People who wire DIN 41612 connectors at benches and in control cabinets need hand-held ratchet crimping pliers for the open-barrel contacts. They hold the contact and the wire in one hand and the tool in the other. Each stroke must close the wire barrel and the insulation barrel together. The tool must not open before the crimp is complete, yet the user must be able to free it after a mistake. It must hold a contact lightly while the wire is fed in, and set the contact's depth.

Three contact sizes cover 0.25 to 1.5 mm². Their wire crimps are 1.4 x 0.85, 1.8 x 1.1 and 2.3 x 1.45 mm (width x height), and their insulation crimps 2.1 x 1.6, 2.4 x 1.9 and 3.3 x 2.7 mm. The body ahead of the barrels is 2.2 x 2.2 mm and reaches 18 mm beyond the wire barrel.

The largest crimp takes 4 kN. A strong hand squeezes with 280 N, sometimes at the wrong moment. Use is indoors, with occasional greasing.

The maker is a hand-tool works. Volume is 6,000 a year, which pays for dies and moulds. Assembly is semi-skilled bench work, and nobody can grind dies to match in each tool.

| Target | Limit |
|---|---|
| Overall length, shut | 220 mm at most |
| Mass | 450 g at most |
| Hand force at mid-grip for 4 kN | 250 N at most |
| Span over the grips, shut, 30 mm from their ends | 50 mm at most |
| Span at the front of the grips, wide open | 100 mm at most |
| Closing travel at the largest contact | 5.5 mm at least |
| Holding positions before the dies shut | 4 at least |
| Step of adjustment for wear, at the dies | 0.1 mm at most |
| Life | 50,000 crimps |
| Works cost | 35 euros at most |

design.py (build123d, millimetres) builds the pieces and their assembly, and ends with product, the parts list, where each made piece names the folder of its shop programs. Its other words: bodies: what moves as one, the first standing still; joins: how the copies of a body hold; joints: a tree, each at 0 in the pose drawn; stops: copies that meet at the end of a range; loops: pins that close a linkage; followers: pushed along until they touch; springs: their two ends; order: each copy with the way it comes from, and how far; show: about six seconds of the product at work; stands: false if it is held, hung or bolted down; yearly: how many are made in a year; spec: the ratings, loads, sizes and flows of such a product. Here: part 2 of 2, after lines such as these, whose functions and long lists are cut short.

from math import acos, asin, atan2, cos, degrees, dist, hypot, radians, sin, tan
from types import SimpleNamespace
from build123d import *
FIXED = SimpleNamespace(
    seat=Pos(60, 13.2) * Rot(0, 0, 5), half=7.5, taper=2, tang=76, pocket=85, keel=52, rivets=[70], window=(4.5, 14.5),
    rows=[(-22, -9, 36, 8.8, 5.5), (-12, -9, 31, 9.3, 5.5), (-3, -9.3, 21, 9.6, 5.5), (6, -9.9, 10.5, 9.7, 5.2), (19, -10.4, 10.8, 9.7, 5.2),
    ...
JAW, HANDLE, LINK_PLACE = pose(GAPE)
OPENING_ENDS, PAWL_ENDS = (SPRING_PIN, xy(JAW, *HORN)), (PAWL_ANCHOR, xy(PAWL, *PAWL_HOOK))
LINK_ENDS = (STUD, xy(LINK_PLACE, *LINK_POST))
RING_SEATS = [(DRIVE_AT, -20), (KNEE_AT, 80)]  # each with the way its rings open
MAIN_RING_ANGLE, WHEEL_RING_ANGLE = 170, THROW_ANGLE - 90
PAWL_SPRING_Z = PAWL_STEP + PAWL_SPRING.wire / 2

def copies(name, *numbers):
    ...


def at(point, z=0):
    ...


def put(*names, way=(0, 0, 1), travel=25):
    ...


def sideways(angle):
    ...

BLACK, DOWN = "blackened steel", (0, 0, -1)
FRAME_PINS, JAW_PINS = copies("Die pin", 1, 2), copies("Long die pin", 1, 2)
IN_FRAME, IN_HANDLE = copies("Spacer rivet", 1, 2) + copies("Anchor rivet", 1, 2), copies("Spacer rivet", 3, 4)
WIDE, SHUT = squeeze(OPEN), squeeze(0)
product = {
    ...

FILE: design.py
    "springs": [{"copy": "Opening spring-1", "from": ["frame", at(OPENING_ENDS[0])], "to": ["jaw", at(OPENING_ENDS[1])]},
                {"copy": "Opening spring-2", "from": ["frame", at(LINK_ENDS[0])], "to": ["link", at(LINK_ENDS[1])]},
                {"copy": "Pawl spring-1", "from": ["frame", at(PAWL_ENDS[0], PAWL_SPRING_Z)], "to": ["pawl", at(PAWL_ENDS[1], PAWL_SPRING_Z)]}],

    # The opening springs are stretched onto their second pins only once the main pin and the eccentric pin are in
    # The die screws are left slack until the tool can be shut to seat and line up the dies
    "order": [
        put("Rear frame plate-1"), put(*IN_FRAME, "Spring stud-1", "Pawl pin-1"), put("Crimper-1"),
        {"group": "jaw", "steps": [put("Rear jaw plate-1"), put("Jaw rivet-1"), put("Anvil-1"), put("Opening spring-1"), put("Front jaw plate-1"),
                                   put(*JAW_PINS), put("Anvil screw-1")]},
        put("@jaw"), put("Link-1"), put("Opening spring-2"), put("Pawl-1"), put("Pawl spring-1"),
        put("Front frame plate-1"), put(*FRAME_PINS), put("Crimper screw-1"),
        put("Main pin-1"), put(*copies("Main ring", 1, 2), way=sideways(MAIN_RING_ANGLE + 180), travel=12),
        put("Eccentric pin-1", way=DOWN), put("Adjusting wheel-1"), put("Pivot ring-5", way=sideways(WHEEL_RING_ANGLE + 180), travel=12), put("Lock screw-1"),
        {"group": "handle", "steps": [put("Rear handle plate-1"), put(*IN_HANDLE), put("Front handle plate-1")]},
        put("@handle", way=sideways(-60), travel=40),
        put("Pivot pin-1"), put(*copies("Pivot ring", 1, 2), way=sideways(RING_SEATS[0][1] + 180), travel=10),
        put("Pivot pin-2"), put(*copies("Pivot ring", 3, 4), way=sideways(RING_SEATS[1][1] + 180), travel=10),
        put("Locator-1", way=DOWN), put("Lock nut-1", way=DOWN),
        {"group": "fixed grip", "steps": [put("Fixed grip-1"), put("Fixed pad-1", way=sideways(FIXED.seat.orientation.Z + 90))]},
        put("@fixed grip", way=sideways(FIXED.seat.orientation.Z), travel=105),
        {"group": "moving grip", "steps": [put("Moving grip-1"), put("Moving pad-1", way=sideways(HANDLE.orientation.Z - 90))]},
        put("@moving grip", way=sideways(HANDLE.orientation.Z), travel=110)],
    "show": [{"move": {"squeeze": SHUT}, "seconds": 1.5}, {"move": {"squeeze": WIDE}, "seconds": 1},
             {"move": {"squeeze": SHUT}, "seconds": 2}, {"move": {"squeeze": WIDE}, "seconds": 1}, {"move": {"squeeze": 0}, "seconds": 1}],
    "stands": False,
    "spec": {"size": [190, None, None], "grams": 380,
             "loads": [{"joint": "squeeze", "newtons": 280}],
             "work": [{"drive": "squeeze", "by": "hand", "out": "drive", "travel": 50}]},
}
